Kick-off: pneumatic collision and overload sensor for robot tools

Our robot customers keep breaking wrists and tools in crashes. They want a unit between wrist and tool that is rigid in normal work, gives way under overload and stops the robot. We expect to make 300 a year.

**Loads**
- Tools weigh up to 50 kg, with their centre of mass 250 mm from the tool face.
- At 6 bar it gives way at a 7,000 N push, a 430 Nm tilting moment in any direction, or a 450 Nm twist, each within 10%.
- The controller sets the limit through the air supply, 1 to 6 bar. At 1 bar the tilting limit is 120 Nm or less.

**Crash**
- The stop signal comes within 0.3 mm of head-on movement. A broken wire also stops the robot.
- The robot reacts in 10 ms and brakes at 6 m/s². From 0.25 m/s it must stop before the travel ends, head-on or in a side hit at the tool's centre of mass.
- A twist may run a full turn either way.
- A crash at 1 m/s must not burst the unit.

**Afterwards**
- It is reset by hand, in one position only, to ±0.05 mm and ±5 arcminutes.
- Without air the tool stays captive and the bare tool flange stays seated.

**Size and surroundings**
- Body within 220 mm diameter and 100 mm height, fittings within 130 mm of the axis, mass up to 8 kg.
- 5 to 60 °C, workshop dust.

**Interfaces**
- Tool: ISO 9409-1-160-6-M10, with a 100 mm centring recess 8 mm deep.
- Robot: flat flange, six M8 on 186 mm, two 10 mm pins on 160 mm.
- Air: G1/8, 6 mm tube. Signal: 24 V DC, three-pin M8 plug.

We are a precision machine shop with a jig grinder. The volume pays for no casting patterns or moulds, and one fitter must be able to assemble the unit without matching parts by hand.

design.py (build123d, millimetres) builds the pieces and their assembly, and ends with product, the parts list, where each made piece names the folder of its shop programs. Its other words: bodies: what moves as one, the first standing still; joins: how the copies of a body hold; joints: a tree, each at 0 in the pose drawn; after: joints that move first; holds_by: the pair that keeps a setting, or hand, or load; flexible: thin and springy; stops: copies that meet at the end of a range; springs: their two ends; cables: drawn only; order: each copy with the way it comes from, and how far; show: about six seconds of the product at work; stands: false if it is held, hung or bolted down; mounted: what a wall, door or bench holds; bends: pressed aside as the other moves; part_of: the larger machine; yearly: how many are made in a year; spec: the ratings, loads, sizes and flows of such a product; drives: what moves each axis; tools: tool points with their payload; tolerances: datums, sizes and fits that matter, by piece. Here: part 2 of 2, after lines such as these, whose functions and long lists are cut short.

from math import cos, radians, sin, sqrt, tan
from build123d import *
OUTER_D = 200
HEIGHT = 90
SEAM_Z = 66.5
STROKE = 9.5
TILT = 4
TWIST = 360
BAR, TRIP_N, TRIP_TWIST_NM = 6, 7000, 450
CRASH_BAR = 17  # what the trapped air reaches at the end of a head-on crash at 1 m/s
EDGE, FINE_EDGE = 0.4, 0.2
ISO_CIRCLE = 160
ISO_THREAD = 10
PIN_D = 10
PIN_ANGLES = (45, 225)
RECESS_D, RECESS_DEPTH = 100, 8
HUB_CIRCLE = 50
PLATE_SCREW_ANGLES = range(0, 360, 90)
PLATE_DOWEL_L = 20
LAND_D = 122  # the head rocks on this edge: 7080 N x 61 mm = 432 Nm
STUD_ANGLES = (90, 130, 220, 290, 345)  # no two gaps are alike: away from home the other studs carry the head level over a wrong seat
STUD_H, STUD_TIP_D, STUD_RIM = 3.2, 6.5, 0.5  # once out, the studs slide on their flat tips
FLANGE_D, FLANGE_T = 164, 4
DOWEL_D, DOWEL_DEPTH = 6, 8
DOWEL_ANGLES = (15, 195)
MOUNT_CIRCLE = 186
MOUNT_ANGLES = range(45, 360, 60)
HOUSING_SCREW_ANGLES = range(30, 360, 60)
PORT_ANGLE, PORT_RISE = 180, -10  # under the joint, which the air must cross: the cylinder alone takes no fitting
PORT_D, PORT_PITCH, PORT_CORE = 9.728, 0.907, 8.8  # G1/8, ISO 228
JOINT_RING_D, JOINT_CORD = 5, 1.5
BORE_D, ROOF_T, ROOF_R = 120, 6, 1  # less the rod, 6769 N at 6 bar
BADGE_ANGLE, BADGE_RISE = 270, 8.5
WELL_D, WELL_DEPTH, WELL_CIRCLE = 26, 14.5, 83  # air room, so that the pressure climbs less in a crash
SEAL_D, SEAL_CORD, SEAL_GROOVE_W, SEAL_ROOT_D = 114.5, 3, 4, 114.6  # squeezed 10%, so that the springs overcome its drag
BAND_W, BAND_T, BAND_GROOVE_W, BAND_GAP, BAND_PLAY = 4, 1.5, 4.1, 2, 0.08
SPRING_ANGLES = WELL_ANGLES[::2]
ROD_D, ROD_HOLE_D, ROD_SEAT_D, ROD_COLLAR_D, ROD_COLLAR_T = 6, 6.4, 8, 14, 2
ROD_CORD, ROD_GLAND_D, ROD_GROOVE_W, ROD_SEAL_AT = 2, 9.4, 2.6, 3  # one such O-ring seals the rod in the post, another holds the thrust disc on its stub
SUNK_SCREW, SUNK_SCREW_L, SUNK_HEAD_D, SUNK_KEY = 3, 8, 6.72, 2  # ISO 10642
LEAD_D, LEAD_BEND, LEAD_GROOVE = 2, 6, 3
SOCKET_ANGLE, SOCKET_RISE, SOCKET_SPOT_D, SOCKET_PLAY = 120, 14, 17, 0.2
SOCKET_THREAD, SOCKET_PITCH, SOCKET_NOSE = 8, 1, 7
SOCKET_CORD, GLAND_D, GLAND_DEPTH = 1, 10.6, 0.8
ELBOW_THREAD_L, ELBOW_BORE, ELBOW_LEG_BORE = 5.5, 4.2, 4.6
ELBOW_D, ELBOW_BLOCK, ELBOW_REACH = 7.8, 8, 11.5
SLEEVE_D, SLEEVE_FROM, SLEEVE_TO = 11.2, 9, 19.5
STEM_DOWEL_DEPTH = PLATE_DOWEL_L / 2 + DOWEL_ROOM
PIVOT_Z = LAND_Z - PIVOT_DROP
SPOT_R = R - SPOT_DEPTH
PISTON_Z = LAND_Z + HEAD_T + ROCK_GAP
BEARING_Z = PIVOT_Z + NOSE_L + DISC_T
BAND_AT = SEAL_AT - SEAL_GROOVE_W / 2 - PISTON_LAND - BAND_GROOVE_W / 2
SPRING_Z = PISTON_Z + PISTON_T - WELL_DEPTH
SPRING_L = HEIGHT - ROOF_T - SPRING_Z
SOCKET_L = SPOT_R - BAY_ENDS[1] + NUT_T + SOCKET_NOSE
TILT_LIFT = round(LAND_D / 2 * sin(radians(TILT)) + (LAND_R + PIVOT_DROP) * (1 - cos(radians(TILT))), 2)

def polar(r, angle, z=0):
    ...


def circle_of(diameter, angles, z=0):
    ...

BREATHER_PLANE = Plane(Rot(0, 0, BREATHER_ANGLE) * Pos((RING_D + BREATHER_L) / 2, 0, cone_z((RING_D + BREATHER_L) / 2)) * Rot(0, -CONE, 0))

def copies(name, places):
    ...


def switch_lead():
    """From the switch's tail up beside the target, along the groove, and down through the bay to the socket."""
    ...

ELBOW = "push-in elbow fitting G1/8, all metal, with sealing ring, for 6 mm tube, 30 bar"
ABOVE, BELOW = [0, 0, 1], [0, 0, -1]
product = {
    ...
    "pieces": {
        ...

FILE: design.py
        "Target screw": {"bought": f"ISO10642 M{SUNK_SCREW}x{SUNK_SCREW_L}"},
        "Switch screw": {"bought": f"ISO10642 M{SUNK_SCREW}x{SUNK_SCREW_L}"},
        "Plate dowel": {"bought": f"ISO2338 {PIN_D}x{PLATE_DOWEL_L}"},
        "Housing dowel": {"bought": f"ISO2338 {DOWEL_D}x{2 * DOWEL_DEPTH}"},
        "Ring dowel": {"bought": f"ISO2338 {DOWEL_D}x{DOWEL_DEPTH + FLANGE_T}"},
        "Thrust bearing": {"bought": "needle roller thrust bearing AXK 2035", "material": "bearing steel 100Cr6", "finish": "steel", "grams": 5},
        "Bearing washer": {"bought": "hardened thrust bearing washer AS 2035", "material": "bearing steel 100Cr6", "finish": "steel", "grams": 5},
        "Piston seal": {"bought": f"ORING {SEAL_D}x{SEAL_CORD}", "material": "rubber NBR"},
        "Rod seal": {"bought": f"ORING {ROD_D}x{ROD_CORD}", "material": "rubber NBR"},
        "Disc retainer": {"bought": f"ORING {ROD_D}x{ROD_CORD}", "material": "rubber NBR"},
        "Socket seal": {"bought": f"ORING {SOCKET_THREAD}x{SOCKET_CORD}", "material": "rubber NBR"},
        "Joint seal": {"bought": f"ORING {JOINT_RING_D}x{JOINT_CORD}", "material": "rubber NBR"},
        "Lock nut": {"bought": f"ISO4035 M{SOCKET_THREAD}x{SOCKET_PITCH}"},
        "Guide band": {"bought": f"PTFE piston guide band {BAND_W} x {BAND_T} for bore {BORE_D}", "material": "PTFE", "finish": "brown plastic", "grams": 6, "flexible": True},
        "Proximity switch": {"bought": "flat inductive proximity sensor 16 x 8 x 4.7, range 2 mm, PNP, switch point taught by IO-Link, 10-30 V 100 mA, short-circuit proof, with lead",
                             "material": "zinc", "finish": "nickel", "grams": 3},
        "Socket": {"bought": "M8 panel connector, 3 pins, 60 V 3 A, IP67, ready made on the sensor's lead", "material": "brass C360", "finish": "nickel", "grams": 7,
                   "threads": [{"male": True, "d": SOCKET_THREAD, "pitch": SOCKET_PITCH, "from": [0, 0, SOCKET_PITCH], "to": [0, 0, SOCKET_L]}]},
        "Air elbow": {"bought": ELBOW, "material": "brass CW617N", "finish": "nickel", "grams": 15,
                      "threads": [{"male": True, "d": PORT_D, "pitch": PORT_PITCH, "from": [0, 0, 0], "to": [0, 0, -ELBOW_THREAD_L]}]},
        "Release collar": {"bought": ELBOW, "material": "brass CW617N", "finish": "nickel", "grams": 1.8},
    },
    "bodies": {
        "housing": ["Robot-side housing-1", "Tool-side housing-1"],
        "piston": ["Piston-1", "Piston seal-1", "Guide band-1", "Bearing washer-1", "Target rod-1", "Disc retainer-1", "Target-1", "Target screw-1",
                   "Thrust bearing-1"],  # the needles' cage goes round at half the disc's speed
        "pivot": ["Thrust disc-1"],
        "flange": ["Stem-1", "Tool plate-1", *copies("Detent stud", STUD_ANGLES), *copies("Plate screw", PLATE_SCREW_ANGLES), *copies("Plate dowel", PIN_ANGLES)],
    },
    "joins": [
        *[[stud, "Stem-1", "press"] for stud in copies("Detent stud", STUD_ANGLES)],
        *[[dowel, "Tool plate-1", "press"] for dowel in copies("Plate dowel", PIN_ANGLES)],
        *[[dowel, "Tool-side housing-1", "press"] for dowel in copies("Housing dowel", DOWEL_ANGLES) + copies("Ring dowel", DOWEL_ANGLES)],
        ["Bearing washer-1", "Piston-1", "glue"],
        ["Target rod-1", "Piston-1", "press"],
        ["Duct plug-1", "Robot-side housing-1", "press"],
        ["Dust ring-1", "Seat ring-1", "glue"],
        ["Badge-1", "Robot-side housing-1", "glue"],
        ["Switch lid-1", "Robot-side housing-1", "glue"],
        ["Breather-1", "Tool-side housing-1", "glue"],
    ],
    # An overload moves these axes. A tilt or twist itself lifts head and piston, over the land's edge or out of the seats; here the lift comes first
    # The ball could turn too, but its friction leaves all of the twist to the needles
    "joints": [
        {"name": "compression", "type": "slide", "on": "housing", "moves": "piston", "at": [0, 0, PISTON_Z + BAND_AT], "axis": ABOVE, "range": [0, STROKE]},
        {"name": "twist", "type": "hinge", "on": "piston", "moves": "pivot", "at": [0, 0, BEARING_Z], "axis": ABOVE,
         "range": [-TWIST, TWIST], "after": {"compression": STUD_H}, "holds_by": ["Detent stud-1", "Seat ring-1"]},
        {"name": "breakaway", "type": "ball", "on": "pivot", "moves": "flange", "at": [0, 0, PIVOT_Z], "axis": ABOVE,
         "range": [-TILT, TILT], "after": {"compression": TILT_LIFT},
         "holds_by": ["Stem-1", "Seat ring-1"]},
    ],
    "stops": [
        {"joint": "compression", "at": 0, "between": ["Stem-1", "Seat ring-1"]},
        {"joint": "compression", "at": STROKE, "between": ["Piston-1", "Robot-side housing-1"]},
    ],
    # The stem's dowel hole places the plate; it is reamed before the head is hardened
    "tolerances": {"Stem": {"features": [{"at": polar(HUB_CIRCLE / 2, PIN_ANGLES[0], STEM_DOWEL_DEPTH / 2), "size": "H8"}]}},
    "bends": [["Dust ring-1", "Stem-1"]],
    "springs": [{"copy": name, "from": ["housing", [x, y, z + SPRING_L]], "to": ["piston", [x, y, z]]}
                for name, (x, y, z) in zip(copies("Helper spring", SPRING_ANGLES), circle_of(WELL_CIRCLE, SPRING_ANGLES, SPRING_Z))],
    # The one drive is the single-acting piston: 120 bore at 6 bar, as fast as the airways fill it. Tilt and twist have none, and a twist is reset by hand.
    # No controller moves it: a relieving regulator keeps it pressed on the head, and it pushes toward the tool only
    "drives": [{"joint": "compression", "by": ["Robot-side housing-1", "Piston-1"], "rated": 6760, "peak": 6760, "speed": 100, "brake": False}],
    "tools": [{"on": "Tool plate-1", "at": [0, 0, 0], "payload_kg": 50}],  # an estimate: 250 out, it takes a third of the trip moment
    # One rail: 24 V DC (10 to 30) from the robot's controller, 0.11 A at most, on the socket's pins 1 (+, brown) and 3 (0 V, blue).
    # Its only load is the proximity switch, on one three-core lead. The PNP output (pin 4, black, 100 mA) is high while the head is seated
    # and goes to the controller's emergency-stop input, so a crash or a broken wire cuts the robot's drives.
    # The switch point is taught over the same pin, on the robot and at the working pressure.
    "cables": [{"d": LEAD_D, "finish": "black rubber", "through": [["housing", *point] for point in switch_lead()]}],
    "order": [
        {"put": ["Tool-side housing-1"]},
        {"put": copies("Ring dowel", DOWEL_ANGLES) + copies("Housing dowel", DOWEL_ANGLES), "from": ABOVE, "travel": 30},
        {"group": "ring", "steps": [
            {"put": ["Seat ring-1"]},
            {"put": ["Dust ring-1"], "from": BELOW, "travel": 10}]},  # folded into its groove
        {"put": ["@ring"], "from": ABOVE, "travel": 45},
        {"put": copies("Ring screw", MOUNT_ANGLES), "from": ABOVE, "travel": 35},
        {"put": ["Breather-1"], "from": tuple(-BREATHER_PLANE.z_dir), "travel": 10},
        {"group": "stem", "steps": [
            {"put": ["Stem-1"]},
            {"put": copies("Detent stud", STUD_ANGLES), "from": BELOW, "travel": 30}]},
        {"put": ["@stem"], "from": ABOVE, "travel": 65},
        {"group": "cylinder", "steps": [
            {"put": ["Robot-side housing-1"]},
            {"put": ["Duct plug-1"], "from": polar(1, PORT_ANGLE), "travel": 10},
            {"put": ["Rod seal-1"], "from": BELOW, "travel": 15},  # folded into its groove
            {"group": "socket", "steps": [{"put": ["Socket-1"]}, {"put": ["Socket seal-1"], "from": polar(1, SOCKET_ANGLE), "travel": 20}]},
            {"put": ["@socket"], "path": [polar(-SOCKET_L - EDGE, SOCKET_ANGLE), [0, 0, 20]]},
            {"put": ["Lock nut-1"], "from": polar(1, SOCKET_ANGLE), "travel": 15},
            {"put": ["Proximity switch-1"], "from": ABOVE, "travel": 25},  # its lead drops into the open groove
            {"put": ["Switch screw-1"], "from": ABOVE, "travel": 25},
            {"group": "piston", "steps": [
                {"put": ["Piston-1"]},
                {"put": ["Target rod-1"], "from": BELOW, "travel": 35},
                {"put": ["Disc retainer-1"], "from": BELOW, "travel": 10},
                {"put": ["Bearing washer-1"], "from": BELOW, "travel": 10},
                {"put": ["Thrust bearing-1"], "from": BELOW, "travel": 10},
                {"put": ["Thrust disc-1"], "from": BELOW, "travel": 10},
                {"put": ["Guide band-1"], "from": ABOVE, "travel": 20},  # opened at its scarf
                {"put": ["Piston seal-1"], "from": ABOVE, "travel": 15},  # stretched over the rim
                {"put": copies("Helper spring", SPRING_ANGLES), "from": ABOVE, "travel": 30}]},
            {"put": ["@piston"], "from": BELOW, "travel": 40},  # held against its springs until the target is screwed on
            {"put": ["Target-1"], "from": ABOVE, "travel": 20},
            {"put": ["Target screw-1"], "from": ABOVE, "travel": 25},
            {"put": ["Switch lid-1"], "from": ABOVE, "travel": 10}]},
        {"put": ["Joint seal-1"], "from": ABOVE, "travel": 15},
        {"put": ["@cylinder"], "from": ABOVE, "travel": 50},
        {"put": copies("Housing screw", HOUSING_SCREW_ANGLES), "from": ABOVE, "travel": 40},
        {"group": "plate", "steps": [
            {"put": ["Tool plate-1"]},
            {"put": copies("Plate dowel", PIN_ANGLES), "from": ABOVE, "travel": 15}]},
        {"put": ["@plate"], "from": BELOW, "travel": 40},
        {"put": copies("Plate screw", PLATE_SCREW_ANGLES), "from": BELOW, "travel": 40},
        {"put": ["Air elbow-1", "Release collar-1"], "from": polar(1, PORT_ANGLE), "travel": 15},
        {"put": ["Badge-1"], "from": polar(1, BADGE_ANGLE), "travel": 10},
    ],
    "show": [
        {"move": {"compression": STROKE}, "seconds": 0.6},
        {"move": {"compression": 0}, "seconds": 0.5},
        *[step for axis, angle in (("breakaway.tilt", TILT), ("breakaway.tilt", -TILT), ("breakaway.lean", TILT), ("breakaway.lean", -TILT)) for step in (
            {"move": {"compression": TILT_LIFT, axis: angle}, "seconds": 0.4},
            {"move": {"compression": 0, axis: 0}, "seconds": 0.3})],
        {"move": {"compression": STUD_H, "twist": 3}, "seconds": 0.2},
        {"move": {"twist": TWIST - 3}, "seconds": 2.2},
        {"move": {"compression": 0, "twist": TWIST}, "seconds": 0.2},
    ],
    "spec": {
        "size": [None, OUTER_D, HEIGHT],
        "grams": 7000,
        "volts": 24,
        "mates": [["Tool plate-1", f"PCD {ISO_CIRCLE}"], ["Tool plate-1", f"M{ISO_THREAD}"], ["Robot-side housing-1", f"PCD {MOUNT_CIRCLE}"], ["Tool-side housing-1", "G1/8"]],
        "loads": [{"on": "Tool plate-1", "newtons": TRIP_N, "way": ABOVE, "at": [0, 0, RECESS_DEPTH]},
                  {"on": "Tool plate-1", "newtons": round(TRIP_N * LAND_D / (LAND_D + ISO_CIRCLE)), "way": ABOVE, "at": [ISO_CIRCLE / 2, 0, 0]},
                  {"joint": "twist", "newton_metres": TRIP_TWIST_NM},
                  {"in": "Robot-side housing-1", "bar": CRASH_BAR}],
        "flows": [{"of": "air", "bar": BAR, "in": polar(SPOT_R + ELBOW_REACH, PORT_ANGLE, SEAM_Z + PORT_RISE - SLEEVE_TO + 2), "out": polar(BORE_D / 3, PORT_ANGLE, HEIGHT - ROOF_T - 4), "bore": 2}],
    },
}
